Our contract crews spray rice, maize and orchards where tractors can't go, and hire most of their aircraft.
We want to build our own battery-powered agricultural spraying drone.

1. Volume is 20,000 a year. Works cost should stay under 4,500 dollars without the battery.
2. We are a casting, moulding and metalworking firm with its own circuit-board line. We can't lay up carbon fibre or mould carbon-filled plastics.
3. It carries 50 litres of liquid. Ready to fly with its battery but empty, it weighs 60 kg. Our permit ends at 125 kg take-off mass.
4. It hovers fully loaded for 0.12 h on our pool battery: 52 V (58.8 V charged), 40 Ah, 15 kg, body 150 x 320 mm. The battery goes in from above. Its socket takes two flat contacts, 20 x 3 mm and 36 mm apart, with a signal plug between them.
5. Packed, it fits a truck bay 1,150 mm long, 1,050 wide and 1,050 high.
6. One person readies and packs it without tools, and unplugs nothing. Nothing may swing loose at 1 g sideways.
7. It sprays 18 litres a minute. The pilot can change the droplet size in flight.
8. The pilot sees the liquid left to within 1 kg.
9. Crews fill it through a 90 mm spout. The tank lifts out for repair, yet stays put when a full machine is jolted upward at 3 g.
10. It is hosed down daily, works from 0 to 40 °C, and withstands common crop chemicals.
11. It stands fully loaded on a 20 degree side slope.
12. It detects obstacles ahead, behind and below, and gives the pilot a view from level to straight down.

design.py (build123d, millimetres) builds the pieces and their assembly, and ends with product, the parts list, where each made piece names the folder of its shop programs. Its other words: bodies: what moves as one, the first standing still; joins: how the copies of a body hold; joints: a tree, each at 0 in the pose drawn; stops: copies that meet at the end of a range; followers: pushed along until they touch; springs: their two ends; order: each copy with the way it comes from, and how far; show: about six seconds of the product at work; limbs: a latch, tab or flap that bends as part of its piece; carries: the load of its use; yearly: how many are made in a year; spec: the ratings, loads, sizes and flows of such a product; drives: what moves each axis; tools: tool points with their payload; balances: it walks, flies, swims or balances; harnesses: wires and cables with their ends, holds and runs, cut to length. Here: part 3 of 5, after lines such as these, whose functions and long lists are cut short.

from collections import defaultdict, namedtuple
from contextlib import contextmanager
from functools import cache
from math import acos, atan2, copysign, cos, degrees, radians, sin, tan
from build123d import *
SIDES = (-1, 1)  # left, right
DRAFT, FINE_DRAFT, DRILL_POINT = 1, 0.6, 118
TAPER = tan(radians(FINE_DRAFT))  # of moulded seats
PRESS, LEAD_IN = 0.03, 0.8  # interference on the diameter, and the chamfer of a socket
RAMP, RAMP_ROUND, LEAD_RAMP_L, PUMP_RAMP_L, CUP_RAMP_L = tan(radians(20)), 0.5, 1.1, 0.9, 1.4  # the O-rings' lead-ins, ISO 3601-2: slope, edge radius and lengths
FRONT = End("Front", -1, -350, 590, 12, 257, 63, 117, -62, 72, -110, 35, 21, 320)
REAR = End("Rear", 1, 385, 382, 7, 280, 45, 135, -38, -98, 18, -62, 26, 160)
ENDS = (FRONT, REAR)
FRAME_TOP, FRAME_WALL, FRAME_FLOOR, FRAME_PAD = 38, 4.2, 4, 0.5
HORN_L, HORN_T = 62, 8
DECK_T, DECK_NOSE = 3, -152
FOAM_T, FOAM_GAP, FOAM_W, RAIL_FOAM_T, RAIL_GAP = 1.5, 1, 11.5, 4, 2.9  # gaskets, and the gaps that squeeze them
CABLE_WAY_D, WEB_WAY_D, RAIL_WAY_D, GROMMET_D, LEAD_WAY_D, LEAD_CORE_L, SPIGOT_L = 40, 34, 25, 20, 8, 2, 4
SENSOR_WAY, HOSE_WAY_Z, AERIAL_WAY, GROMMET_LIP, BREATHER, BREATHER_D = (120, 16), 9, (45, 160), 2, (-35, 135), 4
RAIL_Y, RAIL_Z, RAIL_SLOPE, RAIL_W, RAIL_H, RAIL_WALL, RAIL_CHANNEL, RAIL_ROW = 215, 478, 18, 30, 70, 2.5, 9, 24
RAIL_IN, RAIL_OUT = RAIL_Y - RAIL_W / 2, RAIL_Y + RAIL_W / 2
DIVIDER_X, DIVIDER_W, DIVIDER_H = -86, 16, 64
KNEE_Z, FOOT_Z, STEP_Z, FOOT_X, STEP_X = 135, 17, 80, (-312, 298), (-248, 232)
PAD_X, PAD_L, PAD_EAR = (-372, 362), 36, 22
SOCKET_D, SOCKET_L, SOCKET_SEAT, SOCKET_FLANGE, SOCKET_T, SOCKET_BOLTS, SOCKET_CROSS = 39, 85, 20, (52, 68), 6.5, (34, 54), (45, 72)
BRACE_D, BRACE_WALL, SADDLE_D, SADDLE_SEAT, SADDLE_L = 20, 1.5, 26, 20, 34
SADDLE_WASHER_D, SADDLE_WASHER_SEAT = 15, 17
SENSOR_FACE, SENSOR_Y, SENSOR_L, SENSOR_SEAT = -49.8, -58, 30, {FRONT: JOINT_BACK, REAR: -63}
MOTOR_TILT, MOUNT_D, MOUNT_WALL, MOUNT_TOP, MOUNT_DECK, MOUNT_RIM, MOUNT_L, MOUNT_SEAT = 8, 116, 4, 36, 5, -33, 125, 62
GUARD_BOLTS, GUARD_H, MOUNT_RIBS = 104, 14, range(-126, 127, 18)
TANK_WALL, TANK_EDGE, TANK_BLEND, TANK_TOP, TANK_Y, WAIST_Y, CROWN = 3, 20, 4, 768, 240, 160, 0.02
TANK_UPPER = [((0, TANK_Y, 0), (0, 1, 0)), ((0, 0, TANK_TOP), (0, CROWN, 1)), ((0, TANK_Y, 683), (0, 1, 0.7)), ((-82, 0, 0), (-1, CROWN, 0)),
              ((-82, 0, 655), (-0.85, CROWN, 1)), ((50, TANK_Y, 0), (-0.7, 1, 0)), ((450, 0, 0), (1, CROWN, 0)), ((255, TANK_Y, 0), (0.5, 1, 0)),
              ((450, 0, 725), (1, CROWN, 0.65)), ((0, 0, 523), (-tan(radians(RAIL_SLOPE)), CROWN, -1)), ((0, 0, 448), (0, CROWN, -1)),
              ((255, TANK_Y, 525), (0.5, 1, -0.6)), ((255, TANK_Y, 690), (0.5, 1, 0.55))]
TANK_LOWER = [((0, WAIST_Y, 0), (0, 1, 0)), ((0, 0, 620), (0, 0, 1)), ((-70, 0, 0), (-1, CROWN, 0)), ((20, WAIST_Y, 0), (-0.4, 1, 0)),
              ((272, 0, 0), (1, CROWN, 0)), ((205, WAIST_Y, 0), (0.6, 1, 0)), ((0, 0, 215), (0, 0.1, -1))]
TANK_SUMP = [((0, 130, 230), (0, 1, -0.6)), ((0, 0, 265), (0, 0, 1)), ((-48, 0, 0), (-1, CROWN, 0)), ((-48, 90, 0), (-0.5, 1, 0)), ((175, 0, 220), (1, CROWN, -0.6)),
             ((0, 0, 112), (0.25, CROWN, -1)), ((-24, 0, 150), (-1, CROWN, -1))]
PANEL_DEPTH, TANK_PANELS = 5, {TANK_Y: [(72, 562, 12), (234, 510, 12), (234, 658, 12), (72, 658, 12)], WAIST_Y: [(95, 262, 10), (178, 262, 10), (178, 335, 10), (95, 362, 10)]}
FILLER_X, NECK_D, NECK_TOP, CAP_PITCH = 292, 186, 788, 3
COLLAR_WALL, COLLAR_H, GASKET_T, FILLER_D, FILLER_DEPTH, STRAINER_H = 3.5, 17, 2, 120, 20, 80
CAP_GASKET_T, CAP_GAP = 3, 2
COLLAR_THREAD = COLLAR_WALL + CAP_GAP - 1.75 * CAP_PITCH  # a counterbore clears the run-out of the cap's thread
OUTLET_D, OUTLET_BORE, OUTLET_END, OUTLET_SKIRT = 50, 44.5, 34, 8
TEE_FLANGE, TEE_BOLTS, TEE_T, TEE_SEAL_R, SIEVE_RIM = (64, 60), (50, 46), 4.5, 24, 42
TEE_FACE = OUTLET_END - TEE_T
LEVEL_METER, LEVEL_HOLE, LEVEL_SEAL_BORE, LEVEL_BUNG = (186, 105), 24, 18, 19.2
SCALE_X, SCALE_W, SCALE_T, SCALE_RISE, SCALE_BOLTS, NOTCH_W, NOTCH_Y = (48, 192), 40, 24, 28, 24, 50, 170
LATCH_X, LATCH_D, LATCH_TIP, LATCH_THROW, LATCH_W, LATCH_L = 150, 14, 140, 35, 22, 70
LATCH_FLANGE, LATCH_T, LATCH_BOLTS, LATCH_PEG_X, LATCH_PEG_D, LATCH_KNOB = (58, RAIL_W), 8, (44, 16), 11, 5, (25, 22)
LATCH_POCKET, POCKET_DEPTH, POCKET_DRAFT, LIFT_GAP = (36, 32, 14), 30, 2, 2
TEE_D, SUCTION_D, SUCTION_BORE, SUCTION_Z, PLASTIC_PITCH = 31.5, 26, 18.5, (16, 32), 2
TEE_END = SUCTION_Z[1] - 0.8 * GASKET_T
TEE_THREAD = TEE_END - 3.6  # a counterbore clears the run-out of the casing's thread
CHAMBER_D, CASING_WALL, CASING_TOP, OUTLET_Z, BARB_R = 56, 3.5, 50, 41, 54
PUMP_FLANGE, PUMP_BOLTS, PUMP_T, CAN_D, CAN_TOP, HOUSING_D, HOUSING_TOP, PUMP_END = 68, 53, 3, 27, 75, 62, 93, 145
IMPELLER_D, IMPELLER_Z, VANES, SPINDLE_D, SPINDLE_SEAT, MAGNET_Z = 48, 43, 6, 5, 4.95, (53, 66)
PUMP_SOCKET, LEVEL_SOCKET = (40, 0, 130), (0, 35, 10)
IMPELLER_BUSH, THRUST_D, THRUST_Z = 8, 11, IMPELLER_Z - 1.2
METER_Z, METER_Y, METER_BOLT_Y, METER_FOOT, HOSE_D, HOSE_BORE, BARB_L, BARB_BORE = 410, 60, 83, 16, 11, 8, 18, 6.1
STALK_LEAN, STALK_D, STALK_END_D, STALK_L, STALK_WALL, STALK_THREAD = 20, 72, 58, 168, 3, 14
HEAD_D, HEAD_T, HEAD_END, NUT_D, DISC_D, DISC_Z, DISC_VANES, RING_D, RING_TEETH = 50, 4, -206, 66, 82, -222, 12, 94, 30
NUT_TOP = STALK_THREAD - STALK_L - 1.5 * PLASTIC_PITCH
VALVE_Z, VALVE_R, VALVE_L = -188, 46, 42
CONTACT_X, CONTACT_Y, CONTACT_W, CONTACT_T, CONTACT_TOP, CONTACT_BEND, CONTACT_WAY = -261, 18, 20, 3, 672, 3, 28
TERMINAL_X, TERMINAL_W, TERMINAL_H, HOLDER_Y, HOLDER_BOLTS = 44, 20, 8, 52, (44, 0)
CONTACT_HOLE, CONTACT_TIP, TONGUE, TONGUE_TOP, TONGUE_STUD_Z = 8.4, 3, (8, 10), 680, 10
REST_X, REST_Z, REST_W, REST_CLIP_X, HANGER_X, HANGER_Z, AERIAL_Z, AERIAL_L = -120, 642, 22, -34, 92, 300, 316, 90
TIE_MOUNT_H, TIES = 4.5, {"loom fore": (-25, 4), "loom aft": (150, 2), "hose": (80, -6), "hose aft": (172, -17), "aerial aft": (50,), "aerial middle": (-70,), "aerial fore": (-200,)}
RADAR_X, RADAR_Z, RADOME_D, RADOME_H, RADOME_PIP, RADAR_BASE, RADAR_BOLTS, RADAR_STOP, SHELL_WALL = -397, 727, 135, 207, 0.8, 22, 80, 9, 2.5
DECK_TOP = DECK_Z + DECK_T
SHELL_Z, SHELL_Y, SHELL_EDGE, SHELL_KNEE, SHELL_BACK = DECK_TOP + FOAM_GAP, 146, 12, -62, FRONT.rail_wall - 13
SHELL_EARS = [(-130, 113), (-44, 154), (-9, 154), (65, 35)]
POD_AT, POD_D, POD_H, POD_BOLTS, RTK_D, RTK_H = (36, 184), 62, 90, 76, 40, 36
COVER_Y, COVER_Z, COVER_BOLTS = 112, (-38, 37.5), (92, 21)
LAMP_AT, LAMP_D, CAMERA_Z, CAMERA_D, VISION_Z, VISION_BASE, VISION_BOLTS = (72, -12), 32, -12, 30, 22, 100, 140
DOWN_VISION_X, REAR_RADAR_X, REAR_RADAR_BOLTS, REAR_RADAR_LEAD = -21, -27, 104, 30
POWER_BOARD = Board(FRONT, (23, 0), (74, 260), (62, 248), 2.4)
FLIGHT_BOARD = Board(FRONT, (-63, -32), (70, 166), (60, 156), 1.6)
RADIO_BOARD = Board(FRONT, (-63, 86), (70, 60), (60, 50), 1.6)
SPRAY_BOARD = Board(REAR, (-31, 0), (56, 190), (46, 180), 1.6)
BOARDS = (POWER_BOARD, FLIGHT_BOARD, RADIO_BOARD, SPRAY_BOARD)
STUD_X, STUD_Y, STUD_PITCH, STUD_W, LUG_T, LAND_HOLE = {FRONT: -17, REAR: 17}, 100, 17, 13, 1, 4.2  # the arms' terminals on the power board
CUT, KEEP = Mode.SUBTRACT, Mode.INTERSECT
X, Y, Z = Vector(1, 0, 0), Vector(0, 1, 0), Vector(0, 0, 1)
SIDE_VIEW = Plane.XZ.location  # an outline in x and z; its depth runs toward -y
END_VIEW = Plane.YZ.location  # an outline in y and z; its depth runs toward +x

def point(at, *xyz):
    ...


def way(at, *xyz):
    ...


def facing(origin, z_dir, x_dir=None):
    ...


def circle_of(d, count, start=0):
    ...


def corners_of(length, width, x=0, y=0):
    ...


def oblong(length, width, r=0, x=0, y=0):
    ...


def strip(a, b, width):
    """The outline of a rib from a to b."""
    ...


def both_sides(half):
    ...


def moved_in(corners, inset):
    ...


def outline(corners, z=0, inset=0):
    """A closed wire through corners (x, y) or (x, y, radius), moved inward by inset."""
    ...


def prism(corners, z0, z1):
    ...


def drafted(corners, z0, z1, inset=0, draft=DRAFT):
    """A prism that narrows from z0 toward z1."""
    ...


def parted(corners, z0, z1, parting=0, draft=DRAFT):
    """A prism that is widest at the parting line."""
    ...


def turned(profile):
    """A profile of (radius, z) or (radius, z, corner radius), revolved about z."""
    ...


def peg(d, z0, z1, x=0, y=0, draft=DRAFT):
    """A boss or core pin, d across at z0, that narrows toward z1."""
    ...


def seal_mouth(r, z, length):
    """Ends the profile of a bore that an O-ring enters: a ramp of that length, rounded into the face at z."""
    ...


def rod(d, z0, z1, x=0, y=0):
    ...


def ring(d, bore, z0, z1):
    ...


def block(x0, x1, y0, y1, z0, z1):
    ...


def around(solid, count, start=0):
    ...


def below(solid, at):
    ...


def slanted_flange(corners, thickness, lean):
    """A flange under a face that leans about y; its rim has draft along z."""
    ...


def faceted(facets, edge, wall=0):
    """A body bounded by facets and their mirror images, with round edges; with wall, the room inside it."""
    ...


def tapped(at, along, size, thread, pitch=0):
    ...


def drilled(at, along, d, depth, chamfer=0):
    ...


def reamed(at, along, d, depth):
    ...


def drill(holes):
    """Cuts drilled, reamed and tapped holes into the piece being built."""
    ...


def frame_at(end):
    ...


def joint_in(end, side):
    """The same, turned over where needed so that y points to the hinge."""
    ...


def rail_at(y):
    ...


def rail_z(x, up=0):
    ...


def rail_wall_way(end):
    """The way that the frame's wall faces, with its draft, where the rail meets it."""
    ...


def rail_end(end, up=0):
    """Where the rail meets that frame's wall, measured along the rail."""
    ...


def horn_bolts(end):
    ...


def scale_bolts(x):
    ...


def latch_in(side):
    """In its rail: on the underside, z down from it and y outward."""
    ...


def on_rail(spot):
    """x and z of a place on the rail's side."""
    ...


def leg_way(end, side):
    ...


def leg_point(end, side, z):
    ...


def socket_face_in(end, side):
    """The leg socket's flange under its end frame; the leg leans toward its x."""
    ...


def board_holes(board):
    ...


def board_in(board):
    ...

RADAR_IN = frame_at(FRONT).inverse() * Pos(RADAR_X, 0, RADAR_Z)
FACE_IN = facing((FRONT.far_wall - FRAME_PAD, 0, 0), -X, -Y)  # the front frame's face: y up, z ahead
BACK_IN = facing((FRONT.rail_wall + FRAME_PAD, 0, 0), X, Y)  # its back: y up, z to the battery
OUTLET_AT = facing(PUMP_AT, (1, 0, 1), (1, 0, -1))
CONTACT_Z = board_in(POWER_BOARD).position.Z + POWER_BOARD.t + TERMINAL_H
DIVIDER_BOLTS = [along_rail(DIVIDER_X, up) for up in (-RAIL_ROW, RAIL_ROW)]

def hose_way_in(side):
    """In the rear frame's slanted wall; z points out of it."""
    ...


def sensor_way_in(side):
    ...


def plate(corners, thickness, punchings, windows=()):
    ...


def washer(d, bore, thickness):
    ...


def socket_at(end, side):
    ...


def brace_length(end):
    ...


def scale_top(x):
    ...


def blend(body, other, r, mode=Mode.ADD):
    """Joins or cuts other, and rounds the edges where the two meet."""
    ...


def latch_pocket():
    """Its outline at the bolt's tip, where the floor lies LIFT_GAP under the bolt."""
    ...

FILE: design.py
@cache
def tank_body(wall=0, neck_top=NECK_TOP):
    """The tank's outside; with wall, the room inside it."""
    body = faceted(TANK_UPPER, TANK_EDGE, wall)
    for facets in (TANK_LOWER, TANK_SUMP):
        body = blend(body, faceted(facets, TANK_EDGE, wall), TANK_BLEND + wall)
    body = blend(body, Pos(FILLER_X, 0) * Rot(0, 0, 30) * rod(NECK_D - 2 * wall, TANK_TOP - 30, neck_top + wall), TANK_BLEND + wall)
    body = blend(body, OUTLET_AT * Rot(0, 0, 30) * rod(OUTLET_D - 2 * wall, OUTLET_END + wall, 90), 3 + wall)
    for x in SCALE_X:  # notches that sit on the load cells
        notch = SIDE_VIEW * drafted(oblong(NOTCH_W, 80, 11, x, scale_top(x) - 40.15), NOTCH_Y - wall, TANK_Y + 5, -wall, -DRAFT)
        notch = notch.fillet(5 + wall, notch.edges().group_by(Axis.Y)[-1])
        for cut in (notch, notch.mirror(Plane.XZ)):
            body = blend(body, cut, 8 - wall, CUT)
    for y, corners in TANK_PANELS.items():  # sunk panels stiffen the flanks
        panel = SIDE_VIEW * drafted(corners, y - PANEL_DEPTH - wall, y + 2, -wall * tan(radians(22.5)), -45)
        panel = panel.fillet(5 + wall, panel.edges().group_by(Axis.Y)[-1])
        for cut in (panel, panel.mirror(Plane.XZ)):
            body = blend(body, cut, 8 - wall, CUT)
    back = WAIST_Y - POCKET_DEPTH - wall
    pocket = SIDE_VIEW * drafted(latch_pocket(), back, WAIST_Y + 2, (LATCH_TIP - back) * tan(radians(POCKET_DRAFT)) - wall, -POCKET_DRAFT)
    pocket = pocket.fillet(5 + wall, pocket.edges().group_by(Axis.Y)[-1])
    for cut in (pocket, pocket.mirror(Plane.XZ)):
        body = blend(body, cut, 6 - wall, CUT)
    return body


def tank_holes():
    return [drilled(point(OUTLET_AT, 0, 0, OUTLET_END), way(OUTLET_AT, Z), OUTLET_BORE, 12), drilled((*LEVEL_METER, TANK_TOP), -Z, LEVEL_HOLE, 12)]


@cache
def make_tank():
    with BuildPart() as tank:
        add(tank_body(), clean=False)
        add(tank_body(TANK_WALL), mode=CUT, clean=False)
        drill(tank_holes())
    return tank.part


@cache
def make_load_cell():
    """Origin on top of its button."""
    with BuildPart() as cell:
        add(SIDE_VIEW * prism(oblong(SCALE_W, 46, 4, y=-27), -SCALE_T / 2, SCALE_T / 2))
        add(prism(oblong(24, 18, 3), -5, 0))
        for x, z in map(on_rail, scale_bolts(0)):
            add(SIDE_VIEW * rod(5, -SCALE_T, SCALE_T, x, z - scale_top(0)), mode=CUT)
    return cell.part


def along_latch(solid):
    """Lays a round solid on the bolt's axis; its z is the distance from the machine's middle."""
    return facing((0, -RAIL_Y, LATCH_W / 2), Y) * solid


@cache
def make_tank_latch():
    """Origin on the rail's underside. The spring and the rest position inside it aren't drawn."""
    nose = LATCH_TIP + LATCH_THROW
    with BuildPart() as housing:
        add(SIDE_VIEW * prism(oblong(LATCH_W, LATCH_W, 2, y=LATCH_W / 2), RAIL_Y - nose - LATCH_L, RAIL_Y - nose))
        add(plate(oblong(*LATCH_FLANGE, 4), LATCH_T, [(*spot, 4.5) for spot in corners_of(*LATCH_BOLTS)]))
        add([peg(LATCH_PEG_D, 0, -4, k * LATCH_PEG_X, draft=8) for k in SIDES])  # locate it in the rail
        add([along_latch(rod(LATCH_D + 0.1, nose, nose + LATCH_L)), along_latch(rod(LATCH_D + 4.2, nose + 8, nose + 12 + LATCH_THROW))], mode=CUT)
    return housing.part


@cache
def make_tank_latch_bolt():
    """Shot home: the knob bears on the housing, and the collar stops the pull."""
    r, nose, (knob, high) = LATCH_D / 2, LATCH_TIP + LATCH_THROW, LATCH_KNOB
    back = nose + LATCH_L
    shaft = [(0, LATCH_TIP), (r, LATCH_TIP, 2), (r, nose + 8), (r + 2, nose + 8), (r + 2, nose + 12), (r, nose + 12), (r, back)]
    with BuildPart() as bolt:
        add(along_latch(turned([*shaft, (r + 2, back), (r + 2, back + 12, 2), (knob / 2, back + 15, 2), (knob / 2, back + high, 3), (0, back + high)])))
    return bolt.part


@cache
def make_level_meter():
    bung, barb = LEVEL_BUNG / 2, -TANK_WALL - 2 * GROMMET_LIP
    with BuildPart() as meter:
        add(turned([(0, -500), (5, -500), (5, -12), (bung - 1, -12), (bung + 0.8, barb), (bung, barb), (bung, 0), (27, 0), (27, 20, 4), (14, 22), (13, 36, 4), (0, 36)]))
        add(around(rod(6, 1, 15, 26), 12))
        add(SIDE_VIEW * rod(10, -20, -LEVEL_SOCKET[1], 0, LEVEL_SOCKET[2]))
    return meter.part


@cache
def make_filler_collar():
    """z = 0 is the face that is welded to the tank's neck."""
    neck, hole, t = NECK_D / 2, FILLER_D / 2, COLLAR_WALL
    with BuildPart() as collar:
        add(turned([(neck + 0.5, 0), (neck + 0.5 + COLLAR_H * TAPER, -COLLAR_H), (neck + t + 0.4, -COLLAR_H), (neck + t, t, 3), (hole + 0.6, t), (hole + 0.5, COLLAR_THREAD), (hole, COLLAR_THREAD),
                    (hole, -FILLER_DEPTH), (hole - 6, -FILLER_DEPTH), (hole - 6, -FILLER_DEPTH - 3), (hole + t + 0.5, -FILLER_DEPTH - 3), (hole + t + 1, 0)]))
        add(around(drafted(oblong(5, 2.4, 0, neck + t + 1.5), -COLLAR_H, 0), 24))  # grip ribs
    return collar.part


@cache
def make_cap_gasket():
    return washer(FILLER_D + 8, FILLER_D + 0.5, CAP_GASKET_T)


@cache
def make_filler_cap():
    """A sunk plug with a grip bar; z = 0 is the face that presses the gasket."""
    r = FILLER_D / 2
    with BuildPart() as cap:
        add(turned([(0, -18), (r - 1, -18), (r, -17), (r, 0), (r + 8, 0), (r + 7.8, 3, 1.5), (r - 3.5, 3, 1.5), (r - 3.9, -15, 2), (0, -15)]))
        add(drafted(strip((0, 2 - r), (0, r - 2), 3.4), -16, 2))
        add(rod(8, -19, -14, r / 2), mode=CUT)
    return cap.part


@cache
def make_vent_valve():
    with BuildPart() as vent:
        add(turned([(1.5, -7), (3.5, -7), (5, -3), (4.4, -3), (4.4, 0), (8, 0), (8, 5, 2), (1.5, 5)]))
    return vent.part


def strainer(flange, d, depth):
    r, foot = d / 2, d / 2 - depth / 10
    with BuildPart() as basket:
        add(turned([(0, -depth), (foot, -depth), (r, 0), (flange / 2, 0), (flange / 2, 2), (r - 1.6, 2), (foot - 1.6, 1.8 - depth), (0, 1.8 - depth)]))
        with BuildSketch(Plane.XY.offset(-depth)):
            rows = int((foot - 5) / 3.5)
            for y in (3.5 * k for k in range(-rows, rows + 1)):
                with Locations((0, y)):
                    Rectangle(2 * ((foot - 3) ** 2 - y * y) ** 0.5, 1.5)
            Rectangle(2.5, d, mode=CUT)
        extrude(amount=1.8, mode=CUT)
    return basket.part


@cache
def make_filler_strainer():
    return strainer(FILLER_D - 4, FILLER_D - 12.6, STRAINER_H)


@cache
def make_outlet_strainer():
    return strainer(SIEVE_RIM, SIEVE_RIM - 5, 28)


@cache
def make_outlet_flange():
    r, top = OUTLET_D / 2 + 0.5, OUTLET_END + OUTLET_SKIRT
    with BuildPart() as flange:
        add(drafted(oblong(*TEE_FLANGE, 7), TEE_FACE, OUTLET_END))
        add(turned([(r, OUTLET_END), (r + 3, OUTLET_END), (r + 2.8, top), (r + 0.2, top)]))  # locates it on the neck
        add([peg(SIEVE_RIM - 3.5, OUTLET_END, TEE_FACE), *(peg(4.6, OUTLET_END, TEE_FACE, x, y) for x, y in corners_of(*TEE_BOLTS))], mode=CUT)
    return flange.part


def o_ring(r, cord=2):
    with BuildPart() as seal:
        Torus(r, cord / 2)
    return seal.part


@cache
def make_outlet_seal():
    return o_ring(TEE_SEAL_R)


def tee_cores():
    """The funnel down to the cross bore with the strainer's seat, the O-ring's groove and the screw holes."""
    rim, seat = SIEVE_RIM / 2 + 0.2, TEE_FACE - 2.1
    funnel = turned([(0, 0), (8, 0), (8.4, 14), (rim - 3.2, seat), (rim, seat), (rim + 0.05, TEE_FACE), (0, TEE_FACE)])
    groove = ring(2 * TEE_SEAL_R + 2.4, 2 * TEE_SEAL_R - 2.8, TEE_FACE - 1.6, TEE_FACE)
    return [funnel, groove, *(peg(4.6, TEE_FACE, TEE_FACE - TEE_T + 20 * TAPER, x, y) for x, y in corners_of(*TEE_BOLTS))]


def tee_cross_bore(side):
    return SIDE_VIEW * (peg(SUCTION_D - 2.6, -side * TEE_END, 0, draft=FINE_DRAFT) + peg(SUCTION_D + 0.5, -side * TEE_END, -side * TEE_THREAD))


@cache
def tee_moulding():
    x, y, under = TEE_FLANGE[0] / 2, TEE_FLANGE[1] / 2, TEE_FACE - TEE_T
    plan = both_sides([(-x, y - 0.5, 7), (0, y), (x, y - 0.5, 7)])
    section = [(-2 * x, under + 2 * x * TAPER), (0, under), (2 * x, under + 2 * x * TAPER), (2 * x, TEE_FACE), (-2 * x, TEE_FACE)]
    with BuildPart() as tee:
        add(turned([(0, 0), (11.4, 0), (11.4, 13), (22, under + 1), (0, under + 1)]))
        add(prism(plan, under - 1, TEE_FACE + 1) & (SIDE_VIEW * prism(section, -2 * y, 2 * y)))
        add(SIDE_VIEW * Rot(0, 0, -90) * rod(TEE_D, -TEE_END, TEE_END))
        add(tee_cores(), mode=CUT)
        add([tee_cross_bore(side) for side in SIDES], mode=CUT)
    return tee.part


def tee_holes():
    """Tapped in a jig, in phase with the casings' threads, so that the outlets point up when the gaskets are tight."""
    return [tapped((0, side * TEE_THREAD, 0), Y * -side, SUCTION_D, 14, PLASTIC_PITCH) for side in SIDES]


@cache
def make_outlet_tee():
    with BuildPart() as tee:
        add(tee_moulding())
        drill(tee_holes())
    return tee.part


# ---------------------------------------------------------------- pumps

def hose_barb(root=0):
    """For a hose of 8 mm bore; its tip lies on z = 0, and it stands on a root of that length."""
    r = HOSE_BORE / 2
    return turned([(0, 0), (r - 0.1, 0), (r + 0.7, -5), (r + 0.2, -5.3), (r + 0.7, -9), (r + 0.2, -9.3), (r + 0.2, -BARB_L - root), (0, -BARB_L - root)])


def pump_flange():
    return oblong(PUMP_FLANGE, PUMP_FLANGE, 9)


def pump_chamber():
    r, floor = CHAMBER_D / 2, SUCTION_Z[1] + CASING_WALL
    seat = r + 1.4
    gland = [(r, CASING_TOP - 2.8), (seat, CASING_TOP - 2.8), (seat, CASING_TOP - PUMP_RAMP_L, RAMP_ROUND), *seal_mouth(seat, CASING_TOP, PUMP_RAMP_L)]
    return turned([(0, SUCTION_Z[1]), (SUCTION_BORE / 2, SUCTION_Z[1]), (SUCTION_BORE / 2 + 0.2, floor), (r - 0.2, floor), *gland])


def pump_outlet():
    return END_VIEW * rod(BARB_BORE, BARB_R, CHAMBER_D / 2 - 2, 0, OUTLET_Z)


@cache
def make_pump_casing():
    r, (mouth, seat), neck = CHAMBER_D / 2 + CASING_WALL, SUCTION_Z, SUCTION_D / 2
    with BuildPart() as casing:
        add(Rot(0, 0, 90) * turned([(0, mouth), (neck, mouth), (neck, seat), (r - 0.2, seat, 2), (r, OUTLET_Z), (r - 0.2, CASING_TOP), (0, CASING_TOP)]))
        add(parted(pump_flange(), OUTLET_Z - 1.5, OUTLET_Z + 1.5, OUTLET_Z, 2))
        add([peg(8, OUTLET_Z, CASING_TOP, x, y) for x, y in corners_of(PUMP_BOLTS, PUMP_BOLTS)])
        add(Pos(BARB_R, 0, OUTLET_Z) * Rot(0, 90, 0) * hose_barb(7))
        add([pump_chamber(), peg(SUCTION_BORE, seat, mouth, draft=-FINE_DRAFT), pump_outlet()], mode=CUT)
        add(parted(strip((0, -SUCTION_BORE / 2 - 0.6), (0, SUCTION_BORE / 2 + 0.6), 2.4), seat - 6, seat + 3, seat))  # a bridge with a post that keeps the spindle in
        add(turned([(0, seat - 6.5), (2.1, seat - 6.5), (2.25, seat), (2.1, THRUST_Z - 2.5), (0, THRUST_Z - 2.5)]))
        add([peg(2.9, CASING_TOP, seat, x, y, FINE_DRAFT) for x, y in corners_of(PUMP_BOLTS, PUMP_BOLTS)], mode=CUT)
    return casing.part


@cache
def make_pump_cup():
    """Closes the casing, and parts the liquid from the drive magnet."""
    plug, can, nose, top = CHAMBER_D / 2 - 0.2, CAN_D / 2, CASING_TOP - 4, CASING_TOP + PUMP_T
    with BuildPart() as cup:
        add(drafted(pump_flange(), CASING_TOP, top))
        add(turned([(plug - 2.5, CASING_TOP), (plug - 2.3, nose), (plug - CUP_RAMP_L * RAMP, nose, RAMP_ROUND), (plug, nose + CUP_RAMP_L, RAMP_ROUND), (plug, CASING_TOP)]))
        add(peg(CAN_D + 0.6, top, CAN_TOP, draft=FINE_DRAFT))
        add(turned([(0, CASING_TOP), (can - 1.2, CASING_TOP), (can - 1.5, CAN_TOP - 2), (5.2, CAN_TOP - 2), (5, MAGNET_Z[1] + 0.4), (0, MAGNET_Z[1] + 0.4)]), mode=CUT)
        add(rod(SPINDLE_SEAT, CASING_TOP, CAN_TOP - 2), mode=CUT)
        add([rod(3.9, CASING_TOP, top, x, y) for x, y in corners_of(PUMP_BOLTS, PUMP_BOLTS)], mode=CUT)
    return cup.part


@cache
def make_pump_seal():
    return o_ring(28.5)


@cache
def make_pump_gasket():
    return washer(SUCTION_D + 7, SUCTION_D + 0.3, GASKET_T)


@cache
def make_pump_spindle():
    with BuildPart() as spindle:
        add([rod(SPINDLE_D, THRUST_Z, CAN_TOP - 2), rod(THRUST_D, THRUST_Z - 2, THRUST_Z)])
    return spindle.part


@cache
def make_impeller_bush():
    """Runs on the spindle; its flange takes the impeller's thrust to the spindle's head."""
    bore = SPINDLE_D + 0.05
    with BuildPart() as bush:
        add([ring(THRUST_D, bore, IMPELLER_Z - 1, IMPELLER_Z), ring(IMPELLER_BUSH + 2 * PRESS, bore, IMPELLER_Z, MAGNET_Z[1])])
    return bush.part


@cache
def impeller_moulding():
    r = IMPELLER_D / 2
    with BuildPart() as impeller:
        add(turned([(IMPELLER_BUSH / 2 - 0.4, IMPELLER_Z), (r, IMPELLER_Z), (r, IMPELLER_Z + 2.5), (6.5, IMPELLER_Z + 2.5), (6.3, MAGNET_Z[0]), (5.5, MAGNET_Z[0]), (5.5 - 13 * TAPER, MAGNET_Z[1]), (IMPELLER_BUSH / 2 - 0.1, MAGNET_Z[1])]))
        add(around(drafted(strip((8, 0), (r - 0.5, 0), 2.2), IMPELLER_Z, IMPELLER_Z - 6.5), VANES))
    return impeller.part


def impeller_holes():
    return [reamed((0, 0, MAGNET_Z[1]), -Z, IMPELLER_BUSH, MAGNET_Z[1] - IMPELLER_Z + 2)]


@cache
def make_impeller():
    with BuildPart() as impeller:
        add(impeller_moulding())
        drill(impeller_holes())
    return impeller.part


@cache
def make_impeller_magnet():
    return washer(22, 11, MAGNET_Z[1] - MAGNET_Z[0])


@cache
def make_drive_magnet():
    bore = 3 - 0.007  # H6/r5 on the motor's shaft
    with BuildPart() as magnet:
        add(turned([(CAN_D / 2 + 1, MAGNET_Z[0] + 1), (20, MAGNET_Z[0] + 1), (20, CAN_TOP + 4), (7, CAN_TOP + 4), (7, CAN_TOP + 11), (bore, CAN_TOP + 11), (bore, CAN_TOP + 1), (CAN_D / 2 + 1, CAN_TOP + 1)]))
    return magnet.part


def pump_housing_room():
    return peg(HOUSING_D - 2 * PUMP_T, CASING_TOP + PUMP_T, HOUSING_TOP - PUMP_T)


@cache
def make_pump_housing():
    foot = CASING_TOP + PUMP_T
    with BuildPart() as housing:
        add([drafted(pump_flange(), foot, foot + PUMP_T), peg(HOUSING_D, foot, HOUSING_TOP)])
        add(pump_housing_room(), mode=CUT)
        add([rod(3.9, foot, foot + PUMP_T, x, y) for x, y in corners_of(PUMP_BOLTS, PUMP_BOLTS)], mode=CUT)
        add([rod(16.2, foot, HOUSING_TOP), *(rod(3.4, foot, HOUSING_TOP, x, y) for x, y in circle_of(36, 3))], mode=CUT)
    return housing.part


@cache
def make_pump_motor():
    with BuildPart() as motor:
        add(turned([(3.05, HOUSING_TOP - 2), (8, HOUSING_TOP - 2), (8, HOUSING_TOP), (32, HOUSING_TOP), (32, PUMP_END, 6), (0, PUMP_END), (0, PUMP_END - 12), (14.3, PUMP_END - 12), (14.3, HOUSING_TOP + 8), (3.05, HOUSING_TOP + 8)]))
        add(around(block(31, 36, -1.5, 1.5, HOUSING_TOP + 3, PUMP_END - 8), 12))  # cooling fins
        add(END_VIEW * rod(10, 30, PUMP_SOCKET[0], 0, PUMP_SOCKET[2]))
        add([rod(3, HOUSING_TOP, HOUSING_TOP + 7, x, y) for x, y in circle_of(36, 3)], mode=CUT)
    return motor.part


@cache
def make_pump_motor_rotor():
    with BuildPart() as rotor:
        add([rod(6, CAN_TOP + 1, HOUSING_TOP + 9), rod(28, HOUSING_TOP + 8.1, PUMP_END - 12.1)])
    return rotor.part


@cache
def make_flow_meter():
    """Two channels, each in from below and out to its side; its top lies on z = 0."""
    low = METER_Z - rail_z(DIVIDER_X) + DIVIDER_H / 2
    inlet, outlet = low - METER_FOOT - BARB_L, METER_Y + BARB_L
    with BuildPart() as meter:
        add([prism(oblong(24, 2 * METER_Y, 5), low - METER_FOOT, 0), prism(oblong(16, 2 * METER_BOLT_Y + 14, 5), -4, 0)])
        for k in SIDES:
            add([Pos(0, k * OUTLET_Z, inlet) * Rot(180, 0, 0) * hose_barb(), facing((0, k * outlet, low), Y * k) * hose_barb()])
            add([rod(BARB_BORE, inlet, low + 4, 0, k * OUTLET_Z), SIDE_VIEW * rod(BARB_BORE - 0.1, k * OUTLET_Z, k * outlet, 0, low), rod(4.5, -4, 0, 0, k * METER_BOLT_Y)], mode=CUT)
    return meter.part


# ---------------------------------------------------------------- atomisers

def stalk_room():
    r, end = STALK_D / 2 - STALK_WALL, STALK_END_D / 2 - STALK_WALL
    return turned([(0, 30), (r + 0.5, 30), (end, STALK_THREAD - STALK_L), (end - 0.3, -STALK_L), (0, -STALK_L)])


@cache
def stalk_moulding():
    with BuildPart() as stalk:
        skin = turned([(0, 20), (STALK_D / 2, 20), (STALK_END_D / 2 + 0.4, STALK_THREAD - STALK_L), (STALK_END_D / 2, STALK_THREAD - STALK_L), (STALK_END_D / 2, -STALK_L), (0, -STALK_L)])
        add(below(skin, Rot(0, STALK_LEAN, 0) * Pos(0, 0, -1)))
        add(slanted_flange(oblong(MOUNT_D - 1, MOUNT_D - 1, MOUNT_D / 2 - 2), STALK_WALL, STALK_LEAN))
        add(stalk_room(), mode=CUT)
    return stalk.part


def stalk_holes():
    face = Rot(0, STALK_LEAN, 0)
    return [drilled(point(face, x, y), way(face, -Z), 3.4, STALK_WALL + 2) for x, y in circle_of(GUARD_BOLTS, 4, 45)]


@cache
def make_spray_stalk():
    with BuildPart() as stalk:
        add(stalk_moulding())
        drill(stalk_holes())
    return stalk.part


@cache
def head_moulding():
    """A plate for the motor, a skirt that leads the liquid into the disc's well, and a tube round the shaft."""
    top, under, r = -STALK_L, -STALK_L - HEAD_T, HEAD_D / 2
    with BuildPart() as head:
        add(turned([(3.4, top), (STALK_END_D / 2 - 1.3, top), (STALK_END_D / 2 - 1.4, under), (r, under), (r - 0.4, HEAD_END), (r - 3.4, HEAD_END), (r - 3.8, under + 1),
                    (6.2, under + 1), (5.8, HEAD_END), (3.8, HEAD_END)]))
        add(drafted(oblong(4, 17, 0, 4.2 - r), under + 2, VALVE_Z - 9))  # lengthens the valve's thread
        add([rod(3.4, under, top, 0, k * 12.5) for k in SIDES], mode=CUT)
    return head.part


def head_holes():
    return [tapped((-HEAD_D / 2, 0, VALVE_Z), X, 12, 9, 1)]


@cache
def make_atomiser_head():
    with BuildPart() as head:
        add(head_moulding())
        drill(head_holes())
    return head.part


@cache
def make_atomiser_nut():
    seat, top = -STALK_L - HEAD_T, NUT_TOP
    with BuildPart() as nut:
        add(turned([(HEAD_D / 2 + 0.3, seat), (HEAD_D / 2 + 0.3, seat - 3), (NUT_D / 2 - 0.8, seat - 3, 2), (NUT_D / 2 - 0.4, top), (STALK_END_D / 2, top), (STALK_END_D / 2, seat)]))
        add(around(peg(2.6, top, seat, NUT_D / 2 - 0.8), 16, 10))  # grip ribs
    return nut.part


@cache
def make_atomiser_motor():
    foot = -STALK_L
    with BuildPart() as motor:
        add(turned([(3.05, foot), (21, foot), (21, foot + 52, 3), (0, foot + 52), (0, foot + 38), (9.3, foot + 38), (9.3, foot + 8), (3.05, foot + 8)]))
        add([rod(3, foot, foot + 7, 0, k * 12.5) for k in SIDES], mode=CUT)
    return motor.part


@cache
def make_atomiser_motor_rotor():
    with BuildPart() as rotor:
        add([rod(18, 8.1 - STALK_L, 37.9 - STALK_L), rod(6, DISC_Z + 11, 9 - STALK_L), rod(5, DISC_Z - 8, DISC_Z + 11)])
        add(block(2, 4, -3, 3, DISC_Z - 8, DISC_Z + 10.5), mode=CUT)  # the flat that drives the disc
    return rotor.part


@cache
def make_spray_disc():
    """Its underside lies on z = 0."""
    r = DISC_D / 2
    with BuildPart() as disc:
        add(turned([(0, 0), (r, 0), (r, 2.5), (6.2, 2.5), (6, 10), (0, 10)]))
        add(around(drafted(strip((18, 0), (r - 0.5, 0), 2), 2, 9), DISC_VANES))
        add(peg(5.3, 10, 0, draft=FINE_DRAFT) & drafted(oblong(8, 8, x=-1.85), 10, 0, draft=FINE_DRAFT), mode=CUT)
    return disc.part


@cache
def make_disc_washer():
    return washer(10, 5.3, 1)


@cache
def make_tooth_ring():
    """Welded onto the disc's vanes, on z = 0; its teeth break up the film that leaves the disc."""
    r, well = RING_D / 2, HEAD_D / 2 + 1.5
    with BuildPart() as cover:
        add(turned([(well + 8, 0), (r, 0), (r - 0.2, 2.5), (well + 9.5, 2.5), (well + 2.7, 14), (well, 14)]))
        add(around(drafted(oblong(3, 3, 0, r - 2), 0, -8, draft=3), RING_TEETH))
        add(ring(DISC_D + 2, DISC_D - 0.8, -1.2, 0))  # centres it on the vanes' tips
    return cover.part


@cache
def make_check_valve():
    """An elbow: origin on the head's wall, z out of it, x up the stalk."""
    reach = VALVE_R - HEAD_D / 2
    with BuildPart() as valve:
        add([rod(12, -7, 0), rod(17, 0, reach + 9), END_VIEW * rod(16, 0, VALVE_L - BARB_L, 0, reach), END_VIEW * Pos(0, reach, VALVE_L) * hose_barb()])
        add([rod(8, -7, reach + 4), END_VIEW * rod(BARB_BORE, 0, VALVE_L, 0, reach)], mode=CUT)
    return valve.part


# ---------------------------------------------------------------- nose: drawn in the front frame

@cache
def shell_body(wall=0):
    facets = [((0, 0, 0), (0, 0, -1)), (tuple(point(RADAR_IN, 0, 0, -FOAM_GAP)), (sin(radians(FRONT.lean)), 0, cos(radians(FRONT.lean)))),
              ((DECK_NOSE + 1, 0, SHELL_Z), (-1, 0, 0.04)), ((DECK_NOSE + 2, 0, 88), (-1, 0, 0.8)), ((SHELL_BACK, 0, SHELL_Z), (1, 0, 0.03)),
              ((0, SHELL_Y, SHELL_Z), (0, 1, 0.08)), ((0, SHELL_Y - 5, 100), (0.25, 1, 1.3)), ((SHELL_KNEE, SHELL_Y, SHELL_Z), (-0.6, 1, 0.1)), ((SHELL_KNEE, SHELL_Y - 5, 105), (-0.6, 1, 1))]
    return faceted(facets, SHELL_EDGE, wall)


def shell_rim():
    """Where the shell's outside meets the deck's gasket."""
    nose = DECK_NOSE + 1
    return both_sides([(nose, SHELL_Y + 0.6 * (nose - SHELL_KNEE), SHELL_EDGE), (SHELL_KNEE, SHELL_Y, SHELL_EDGE), (SHELL_BACK, SHELL_Y, SHELL_EDGE)])


def shell_ear(x, y):
    """A lug from the shell's wall to a screw."""
    screw = Vector(x, y)
    wall = outline(shell_rim()).closest_points(Vertex(x, y, 0))[0]
    out = (screw - wall).normalized()
    return drafted([(*corner, 4) for corner in strip(wall - out * 4, screw + out * 5, 16)], SHELL_Z, SHELL_Z + 3)


@cache
def shell_moulding():
    with BuildPart() as shell:
        add(shell_body(), clean=False)
        split(bisect_by=Plane.XY.offset(SHELL_Z))
        add([shell_ear(x, y) for x, y in both_sides(SHELL_EARS)])
        add(shell_body(SHELL_WALL), mode=CUT)
        add([peg(6.4, SHELL_Z, DECK_TOP, x, y, 5) for x, y in both_sides(SHELL_EARS)])  # stops that set the gasket's squeeze
        add([rod(4, DECK_TOP, SHELL_Z + 3, x, y) for x, y in both_sides(SHELL_EARS)], mode=CUT)
        add([RADAR_IN * peg(RADAR_STOP, -FOAM_GAP - 1, 0, x, y, 15) for x, y in circle_of(RADAR_BOLTS, 4, 45)])  # and the radar's; their draft exceeds the lean
    return shell.part


def shell_gasket_outlines():
    return moved_in(shell_rim(), -1.5), moved_in(shell_rim(), SHELL_WALL + 2.5)


@cache
def make_shell_gasket():
    skin, window = shell_gasket_outlines()
    return plate(skin, FOAM_T, [], [window])


@cache
def make_radar_gasket():
    """Lies under the radar's base and the radome's rim, round the stops at the screws."""
    with BuildPart() as gasket:
        add(washer(RADOME_D, 18, FOAM_T))
        add([rod(RADAR_STOP, 0, FOAM_T, x, y) for x, y in circle_of(RADAR_BOLTS, 4, 45)], mode=CUT)
    return gasket.part


def shell_holes():
    spots = [(0, 0, 16), *((x, y, 4.5) for x, y in circle_of(RADAR_BOLTS, 4, 45))]
    return [drilled(point(RADAR_IN, x, y), way(RADAR_IN, -Z), d, 8) for x, y, d in spots]


@cache
def make_nose_shell():
    with BuildPart() as shell:
        add(shell_moulding())
        drill(shell_holes())
    return shell.part


def cover_outline():
    return oblong(2 * COVER_Y, COVER_Z[1] - COVER_Z[0], 14, y=sum(COVER_Z) / 2)


COVER_DEPTH = FACE_IN.position.X - DECK_NOSE - 1.5


def camera_notch():
    """Lets the camera look straight down."""
    return drafted(oblong(38, 20, y=COVER_Z[0] + 3), COVER_DEPTH + 1, COVER_DEPTH - 22, draft=3)


@cache
def make_front_cover():
    """Its rim lies on z = 0, on the front frame's face."""
    wells = [(k * COVER_BOLTS[0], COVER_BOLTS[1]) for k in SIDES]
    windows = [spot for k in SIDES for spot in ((k * LAMP_AT[0], LAMP_AT[1], LAMP_D + 1), (k * VISION_BASE / 2, VISION_Z, 15))]
    with BuildPart() as cover:
        add(drafted(cover_outline(), 0, COVER_DEPTH, draft=2))
        fillet(cover.edges().group_by(Axis.Z)[-1], 4)
        add(drafted(cover_outline(), 0, COVER_DEPTH - SHELL_WALL, SHELL_WALL, 2), mode=CUT)
        add([peg(15, COVER_DEPTH - 1, 0, x, y) for x, y in wells])
        add([cut for x, y in wells for cut in (peg(10.6, COVER_DEPTH, 3, x, y), rod(4.5, 0, 4, x, y))], mode=CUT)
        add([rod(d, COVER_DEPTH - SHELL_WALL, COVER_DEPTH, x, y) for x, y, d in windows], mode=CUT)
        add(prism(oblong(48, CAMERA_D + 6, 4, y=CAMERA_Z), COVER_DEPTH - SHELL_WALL, COVER_DEPTH), mode=CUT)
        add(camera_notch(), mode=CUT)
    return cover.part


@cache
def radome_moulding():
    r, top = RADOME_D / 2, RADOME_D / 2 - RADOME_H * tan(radians(FINE_DRAFT))
    with BuildPart() as radome:
        add(turned([(r, 0), (top, RADOME_H, 9), (7, RADOME_H), (6, RADOME_H + RADOME_PIP), (0, RADOME_H + RADOME_PIP),
                    (0, RADOME_H - SHELL_WALL), (top - SHELL_WALL, RADOME_H - SHELL_WALL, 9 - SHELL_WALL), (r - SHELL_WALL, 0)]))
    return radome.part


def radome_holes():
    return [drilled((x, y, RADAR_BASE / 2), Vector(-x, -y).normalized(), 3.4, 5) for x, y in circle_of(RADOME_D, 3)]


@cache
def make_radome():
    with BuildPart() as radome:
        add(radome_moulding())
        drill(radome_holes())
    return radome.part


@cache
def make_radar_base():
    r = RADOME_D / 2 - SHELL_WALL
    with BuildPart() as base:
        add(peg(2 * r - 0.8, 0, RADAR_BASE, draft=FINE_DRAFT))
        add([rod(40.6, 8, RADAR_BASE - 4), rod(12.1, 8, RADAR_BASE), *(rod(4, 0, 8, x, y) for x, y in circle_of(RADAR_BOLTS, 4, 45))], mode=CUT)
        add(around(END_VIEW * rod(3, r - 8, r, 0, RADAR_BASE / 2), 3), mode=CUT)
    return base.part


@cache
def make_radar_antenna():
    with BuildPart() as antenna:
        add([rod(40, 8.1, RADAR_BASE - 4.1), rod(12, 10, RADAR_BASE + 4), rod(80, RADAR_BASE + 2, RADAR_BASE + 8)])
        add(prism(oblong(18, 104, 4), RADAR_BASE + 7, RADOME_H - 16))
    return antenna.part

def lead_spigot():
    """On the back of a sensor or lamp: its lead leaves here, and an O-ring in the groove seals the frame's hole."""
    r, middle = LEAD_WAY_D / 2 - 0.1, -SPIGOT_L / 2
    return turned([(0, 0), (r, 0), (r, middle + 1), (r - 1.15, middle + 1), (r - 1.15, middle - 1), (r, middle - 1), (r - 0.4, -SPIGOT_L), (0, -SPIGOT_L)])


@cache
def make_lead_seal():
    return o_ring(3.5, 1.5)


@cache
def make_rear_radar():
    """Hangs from z = 0."""
    with BuildPart() as radar:
        add(turned([(0, -66), (41, -66, 10), (43, 0), (0, 0)]))
        add([prism(oblong(20, REAR_RADAR_BOLTS + 14, 6), -4, 0), Pos(REAR_RADAR_LEAD, 0) * Rot(180, 0, 0) * lead_spigot()])
        add([rod(48, -1, 0), *(rod(4.5, -4, 0, 0, k * REAR_RADAR_BOLTS / 2) for k in SIDES)], mode=CUT)
    return radar.part


def pod_room():
    return turned([(0, -15), (POD_D / 2 - SHELL_WALL, -15), (POD_D / 2 - 3 - SHELL_WALL, POD_H - SHELL_WALL, 4), (0, POD_H - SHELL_WALL)])


@cache
def pod_moulding():
    """Stands upright on the leaning deck."""
    with BuildPart() as pod:
        skin = turned([(0, -15), (POD_D / 2, -15), (POD_D / 2 - 3, POD_H, 4 + SHELL_WALL), (0, POD_H)])
        add(below(skin, Rot(0, 180 - FRONT.lean, 0) * Pos(0, 0, -1)))
        add(Rot(180, 0, 0) * slanted_flange(oblong(POD_D + 4, POD_D + 4, 6), 3, FRONT.lean))
        add([pod_room(), rod(12.4, 0, POD_H)], mode=CUT)
    return pod.part


def pod_holes():
    face = Rot(0, -FRONT.lean, 0)
    return [drilled(point(face, x, y), way(face, Z), 3.4, 5) for x, y in circle_of(POD_BOLTS, 4, 45)]


@cache
def make_antenna_pod():
    with BuildPart() as pod:
        add(pod_moulding())
        drill(pod_holes())
    return pod.part


@cache
def make_rtk_antenna():
    with BuildPart() as antenna:
        add(turned([(0, -12), (6, -12), (6, 0), (RTK_D / 2, 0), (RTK_D / 2 - 1, RTK_H, 4), (0, RTK_H)]))
    return antenna.part


@cache
def make_radio_antenna():
    """Origin at its screw, z toward the hanger, y up."""
    with BuildPart() as antenna:
        add(prism(oblong(20, 30, 4), -16, 0))
        add(SIDE_VIEW * Pos(0, -8) * turned([(0, 14), (6, 14), (4, 14 + AERIAL_L, 3), (0, 14 + AERIAL_L)]))
        add(rod(5, -10, 0), mode=CUT)
    return antenna.part


@cache
def make_vision_set():
    with BuildPart() as vision:
        add([prism(oblong(VISION_BOLTS + 10, 14, 5), 0, 3), prism(oblong(VISION_BASE + 24, 20, 6), 0, 22), lead_spigot()])
        add([rod(14, 21, COVER_DEPTH - 1, k * VISION_BASE / 2) for k in SIDES])
        add([rod(3.4, 0, 3, k * VISION_BOLTS / 2) for k in SIDES], mode=CUT)
    return vision.part


@cache
def make_lamp():
    with BuildPart() as lamp:
        add([prism(oblong(54, 14, 5), 0, 3), turned([(0, 0), (LAMP_D / 2, 0), (LAMP_D / 2, COVER_DEPTH + 1, 2), (0, COVER_DEPTH + 1)]), lead_spigot()])
        add([rod(3.4, 0, 3, k * 22) for k in SIDES], mode=CUT)
    return lamp.part


@cache
def make_gimbal_yoke():
    with BuildPart() as yoke:
        add([prism(oblong(70, 24, 5), 0, 3), lead_spigot()])
        add([END_VIEW * prism([(-11, 2), (11, 2), (11, COVER_DEPTH + 7, 10), (-11, COVER_DEPTH + 7, 10)], k * 15.1, k * 22) for k in SIDES])
        add([END_VIEW * rod(8.1, -20, 20, 0, COVER_DEPTH - 4), *(rod(3.4, 0, 3, k * 30) for k in SIDES)], mode=CUT)
    return yoke.part


@cache
def make_gimbal_camera():
    with BuildPart() as camera:
        Cylinder(CAMERA_D / 2, 30, rotation=(0, 90, 0))
        fillet(camera.edges().filter_by(GeomType.CIRCLE), 4)
        Cylinder(4, 39.6, rotation=(0, 90, 0))
        add(rod(12, 0, CAMERA_D / 2 + 1.5))
    return camera.part


def bare_board(board, lands=()):
    return plate(oblong(*board.size, 3), board.t, [(x, y, 3.2) for x, y in board_holes(board)] + [(x, y, LAND_HOLE) for x, y in lands])


@cache
def make_power_board():
    studs = [(x + pole * STUD_PITCH / 2, STUD_Y) for x in STUD_X.values() for pole in SIDES]
    return bare_board(POWER_BOARD, both_sides([(TERMINAL_X - POWER_BOARD.at[0], CONTACT_Y), *studs]))


@cache
def make_flight_board():
    return bare_board(FLIGHT_BOARD)


@cache
def make_radio_board():
    return bare_board(RADIO_BOARD)


@cache
def make_spray_board():
    return bare_board(SPRAY_BOARD)


# ---------------------------------------------------------------- standard parts

def socket_screw(profile, key, top):
    with BuildPart() as screw:
        add(turned(profile))
        with BuildSketch(Plane.XY.offset(top)):
            RegularPolygon(key / 2, 6, major_radius=False)
        extrude(amount=-0.55 * top, mode=CUT)
    return screw.part


def shank(d, length):
    return [(0, -length), (0.38 * d, -length), (d / 2, 0.12 * d - length), (d / 2, 0)]


@cache
def make_cap_screw(d, length):
    head, key = {3: (5.5, 2.5), 4: (7, 3), 5: (8.5, 4), 6: (10, 5), 8: (13, 6)}[d]
    return socket_screw([*shank(d, length), (head / 2, 0), (head / 2, 0.9 * d), (0.45 * head, d), (0, d)], key, d)


@cache
def make_button_screw(d, length):
    return socket_screw([*shank(d, length), (0.95 * d, 0), (0.95 * d, 0.08 * d), (0.86 * d, 0.22 * d), (0.42 * d, 0.55 * d), (0, 0.55 * d)], 0.62 * d, 0.55 * d)


@cache
def make_shoulder_screw(length):
    """ISO 7379, shoulder 10, thread M8."""
    return socket_screw([*shank(8, length + 13)[:3], (4, -length), (4.99, -length), (4.99, 0), (8, 0), (8, 6.4), (7.4, 7), (0, 7)], 5, 7)


@cache
def make_set_screw(d, length):
    with BuildPart() as screw:
        add(turned([*shank(d, length), (0, 0)]))
        with BuildSketch():
            RegularPolygon(d / 4, 6, major_radius=False)
        extrude(amount=-d / 2, mode=CUT)
    return screw.part


@cache
def make_tapping_screw(d, length):
    with BuildPart() as screw:
        add(turned([(0, -length), (0.1 * d, -length), (d / 2, 0.8 * d - length), (d / 2, 0), (0.95 * d, 0), (0.95 * d, 0.48 * d), (0.62 * d, 0.83 * d), (0, 0.83 * d)]))
        add(around(block(-d / 2, d / 2, -d / 10, d / 10, 0.4 * d, d), 4)[:2], mode=CUT)
    return screw.part


@cache
def make_nut(d):
    """ISO 10511 lock nuts; M12 is a thin nut with a fine thread."""
    flats, high, collar = {4: (7, 3.2, 5), 5: (8, 4.7, 6.2), 6: (10, 5.2, 7), 8: (13, 6.8, 9.2), 12: (18, 6, 6)}[d]
    with BuildPart() as nut:
        with BuildSketch():
            RegularPolygon(flats / 2, 6, major_radius=False)
        extrude(amount=high)
        add(rod(0.88 * flats, 0, collar))
        add(rod(d, 0, collar), mode=CUT)
    return nut.part


@cache
def make_grooved_pin(d, length):
    r, swell, third = d / 2, d / 2 + 0.04, length / 3
    with BuildPart() as pin:
        add(turned([(0, 0), (r - 0.5, 0), (r, 0.5), (r, third), (swell, third + 1), (swell, 2 * third - 1), (r, 2 * third), (r, length - 0.5), (r - 0.5, length), (0, length)]))
    return pin.part


# ---------------------------------------------------------------- assembly, step by step

PLACES, BODIES, STEPS = defaultdict(list), defaultdict(list), [[]]
JOINS, JOINTS, STOPS, SPRINGS, DRIVES, JAWS, FOLLOWERS = [], [], [], [], [], [], []
HAND, SENSE = {-1: "left", 1: "right"}, {-1: "CW", 1: "CCW"}
ARMS = [(end, side) for end in ENDS for side in SIDES]
OVER = Rot(180, 0, 0)


def place(piece, at, body="frame", **joins):
    """Adds a copy; press="Rail-1" and the like join it to others."""
    PLACES[piece].append(at)
    name = f"{piece}-{len(PLACES[piece])}"
    BODIES[body].append(name)
    JOINS.extend([name, other, kind] for kind, other in joins.items())
    return name


def put(names, comes, travel):
    STEPS[-1].append({"put": names, "from": tuple(comes), "travel": travel})


def fit(piece, at, body="frame", comes=Z, travel=60, **joins):
    """Adds a copy and its step; comes is the way it comes from, in its own axes."""
    name = place(piece, at, body, **joins)
    put([name], way(at, comes), travel)
    return name


def fit_all(piece, at, spots, body="frame", travel=60):
    """Screws or nuts side by side on one face. Screws in tapped metal carry a patch of threadlocker"""
    names = [place(piece, at * Pos(*spot), body) for spot in spots]
    put(names, way(at, Z), travel)
    return names


@contextmanager
def group(name, comes, travel):
    STEPS.append([])
    yield
    steps = STEPS.pop()
    STEPS[-1].append({"group": name, "steps": steps})
    put(["@" + name], comes, travel)


def hinge(name, on, moves, at, **more):
    JOINTS.append({"name": name, "type": "hinge", "on": on, "moves": moves, "at": tuple(at.position), "axis": tuple(way(at, Z)), **more})


def arm_name(end, side):
    return f"{end.name.lower()} {HAND[side]}"


def rail_face(side, y, inward=False):
    """A face beside a rail, y from the middle; its x and y are the product's x and z, up to the sign."""
    return facing((0, side * y, 0), Y * (-side if inward else side), X)


def across_rail(piece, side, y, spots, inward=False, travel=60):
    at = rail_face(side, y, inward)
    return fit_all(piece, at, [(x, z * way(at, Y).Z) for x, z in spots], travel=travel)


def build_tray(end):
    at = frame_at(end)
    frame = fit(f"{end.name} frame", at)
    fit("Breather", at * Pos(*BREATHER, end.bottom + FRAME_FLOOR), travel=110, glue=frame)
    for side in SIDES:  # the gaskets are self-adhesive
        duct, wall = point(at.inverse() * rail_at(side * RAIL_Y), rail_end(end), 0, 0), rail_wall_way(end)
        fit("Rail gasket", at * facing((end.rail_wall + end.out * duct.Z * wall.Z, duct.Y, duct.Z), wall, Y), travel=80, glue=frame)


def build_frame():
    build_tray(FRONT)
    for end in ENDS:
        if end is REAR:
            with group("rear tray", way(rail_at(0), X), 150):
                build_tray(REAR)
        for side in SIDES:
            if end is FRONT:
                fit("Rail", rail_at(side * RAIL_Y), comes=Y * side, travel=120)
            spots = [on_rail(spot) for spot in horn_bolts(end)]
            across_rail("Cap screw M6x45", side, RAIL_OUT, spots)
            seats = [RAIL_IN - HORN_T + (abs(point(frame_at(end).inverse(), x, 0, z).Z) - 4) * tan(radians(FINE_DRAFT)) for x, z in spots]
            put([place("Lock nut M6", facing((x, side * y, z), Y * -side)) for (x, z), y in zip(spots, seats)], Y * -side, 30)
    fit("Divider", Pos(DIVIDER_X, 0, rail_z(DIVIDER_X)), travel=100)
    for side in SIDES:
        across_rail("Cap screw M5x40", side, RAIL_OUT, map(on_rail, DIVIDER_BOLTS))


def saddle_at(end, side):
    leg = leg_way(end, side)
    return facing(leg_point(end, side, end.brace_z), Y * -side, (-leg.X, 0, -leg.Z))


def build_brace(end):
    length, left = brace_length(end), leg_point(end, -1, end.brace_z)
    with group(f"{end.name.lower()} brace", Y, 60):
        tube = fit(f"{end.name} brace", facing(left + Y * SADDLE_SEAT, Y))
        for side in SIDES:
            fit("Brace insert", facing((left.X, side * length / 2, left.Z), Y * -side), comes=-Z, press=tube)
            fit("Brace saddle", saddle_at(end, side), comes=-Z)


def build_landing_gear():
    for side in SIDES:
        with group(f"{HAND[side]} landing loop", Y * side, 150):
            loop = fit(f"{HAND[side].title()} landing loop", Pos())
            for end, x in zip(ENDS, PAD_X):
                at = socket_at(end, side)
                fit(f"{end.name} leg socket", at, travel=90)
                for z in SOCKET_CROSS:
                    r = SOCKET_D / 2 - (z + 16) * tan(radians(DRAFT))
                    fit("Cap screw M5x45", at * facing((r, 0, -z), X))
                    fit("Lock nut M5", at * facing((-r, 0, -z), -X), travel=20)
                pad = facing((x, leg_point(REAR, side, FOOT_Z).Y, FOOT_Z), X, Y)
                STEPS[-1].append({"put": [place("Foot pad", pad, clamp=loop)], "in_place": "opened"})
                fit("Button screw M4x16", pad * facing((side * 4.5, PAD_EAR, 0), X * side))
                fit("Lock nut M4", pad * facing((-side * 4.5, PAD_EAR, 0), X * -side))
        for end in ENDS:
            fit_all("Cap screw M6x20", frame_at(end) * socket_face_in(end, side) * Pos(0, 0, -SOCKET_T) * OVER, corners_of(*SOCKET_BOLTS), travel=30)
            if side < 0:
                build_brace(end)
            outside = saddle_at(end, side) * Rot(0, 180, 0)
            fit("Saddle washer", outside)
            fit("Cap screw M6x45", outside * Pos(0, 0, SADDLE_WASHER_SEAT))


def stud_at(end, side, pole):
    """On top of that arm's minus (-1) or plus (1) terminal."""
    return frame_at(FRONT) * board_in(POWER_BOARD) * Pos(STUD_X[end] + pole * STUD_PITCH / 2, side * STUD_Y, POWER_BOARD.t + TERMINAL_H)


def fold_grommet(end):
    return "Fold grommet" if end is FRONT else "Rear fold grommet"


def build_electronics():
    # The boards are conformally coated, and their trays are sealed by gaskets and grommets and breathe through a membrane
    front, studs = frame_at(FRONT), [stud_at(*corner, pole) for corner in ARMS for pole in SIDES]
    for name, board in zip(("Power", "Flight", "Radio", "Spray"), BOARDS):
        at = frame_at(board.end) * board_in(board)
        if board is POWER_BOARD:
            with group("power board", way(at, Z), 110):
                card = fit("Power board", at)
                for side in SIDES:
                    fit("Power terminal", front * Pos(TERMINAL_X, side * CONTACT_Y, CONTACT_Z - TERMINAL_H), solder=card)
                for stud in studs:
                    fit("Arm terminal", stud * Pos(0, 0, -TERMINAL_H), solder=card)
        else:
            fit(f"{name} board", at, travel=110)
        fit_all("Button screw M3x8", at * Pos(0, 0, board.t), board_holes(board), travel=110)
    holder = fit("Contact holder", front * BACK_IN, glue="Front frame-1")  # it and its blades are bedded in silicone sealant
    fit_all("Button screw M4x10", front * BACK_IN * Pos(0, 0, 3), [(k * HOLDER_BOLTS[0], HOLDER_BOLTS[1]) for k in SIDES])
    fit("Signal plug", Pos(), comes=way(front, X), travel=30)
    fit("Thin nut M12", front * Pos(FRONT.rail_wall - FRAME_WALL - 0.7, 0, TONGUE_STUD_Z) * END_VIEW * OVER, travel=20)
    for side in SIDES:
        at = front * Pos(TERMINAL_X, side * CONTACT_Y, CONTACT_Z)
        fit("Contact blade", at, comes=X, glue=holder)
        fit("Button screw M8x10", at * Pos(0, 0, CONTACT_T), travel=100)
        for at in (hose_way_in(side), sensor_way_in(side)):
            fit("Frame grommet", frame_at(REAR) * at, travel=15, snap="Rear frame-1")
        fit("Aerial grommet", front * Pos(AERIAL_WAY[0], side * AERIAL_WAY[1], FRONT.bottom) * OVER, travel=15, snap="Front frame-1")
    for end, side in ARMS:
        fit(fold_grommet(end), frame_at(end) * joint_in(end, side) * END_VIEW, travel=15, snap=f"{end.name} frame-1")
        at = frame_at(end) * joint_in(end, side) * Pos(0, SENSOR_Y) * END_VIEW
        fit("Arm sensor", at * Pos(0, 0, SENSOR_FACE), travel=100)
        nut = place("Sensor nut", at * Pos(0, 0, SENSOR_SEAT[end]) * Rot(0, 0, 30))
        STEPS[-1].append({"put": [nut], "path": [tuple(way(at, Z * (SENSOR_FACE - SENSOR_SEAT[end] + 2))), tuple(way(frame_at(end), Z * 100))]})


def scale_at(x, side):
    return Pos(x, side * (RAIL_IN - SCALE_T / 2), scale_top(x))


def aerial_at(side):
    return facing((HANGER_X, side * RAIL_OUT, AERIAL_Z), Y * side, X * -side)


def tie_at(side, name):
    s, *up = TIES[name]
    return rail_at(side * RAIL_Y) * (facing((s, -side * RAIL_W / 2, *up), Y * -side, X) if up else facing((s, 0, -RAIL_H / 2), -Z, X))


METER_AT = Pos(DIVIDER_X, 0, rail_z(DIVIDER_X) - DIVIDER_H / 2)


def build_latch(side):
    at = rail_at(side * RAIL_Y) * latch_in(side)
    put([place("Tank latch", at), place("Tank latch bolt", at, f"{HAND[side]} tank latch")], way(at, Z), 30)
    fit_all("Button screw M4x16", at * Pos(0, 0, LATCH_T), corners_of(*LATCH_BOLTS), travel=30)
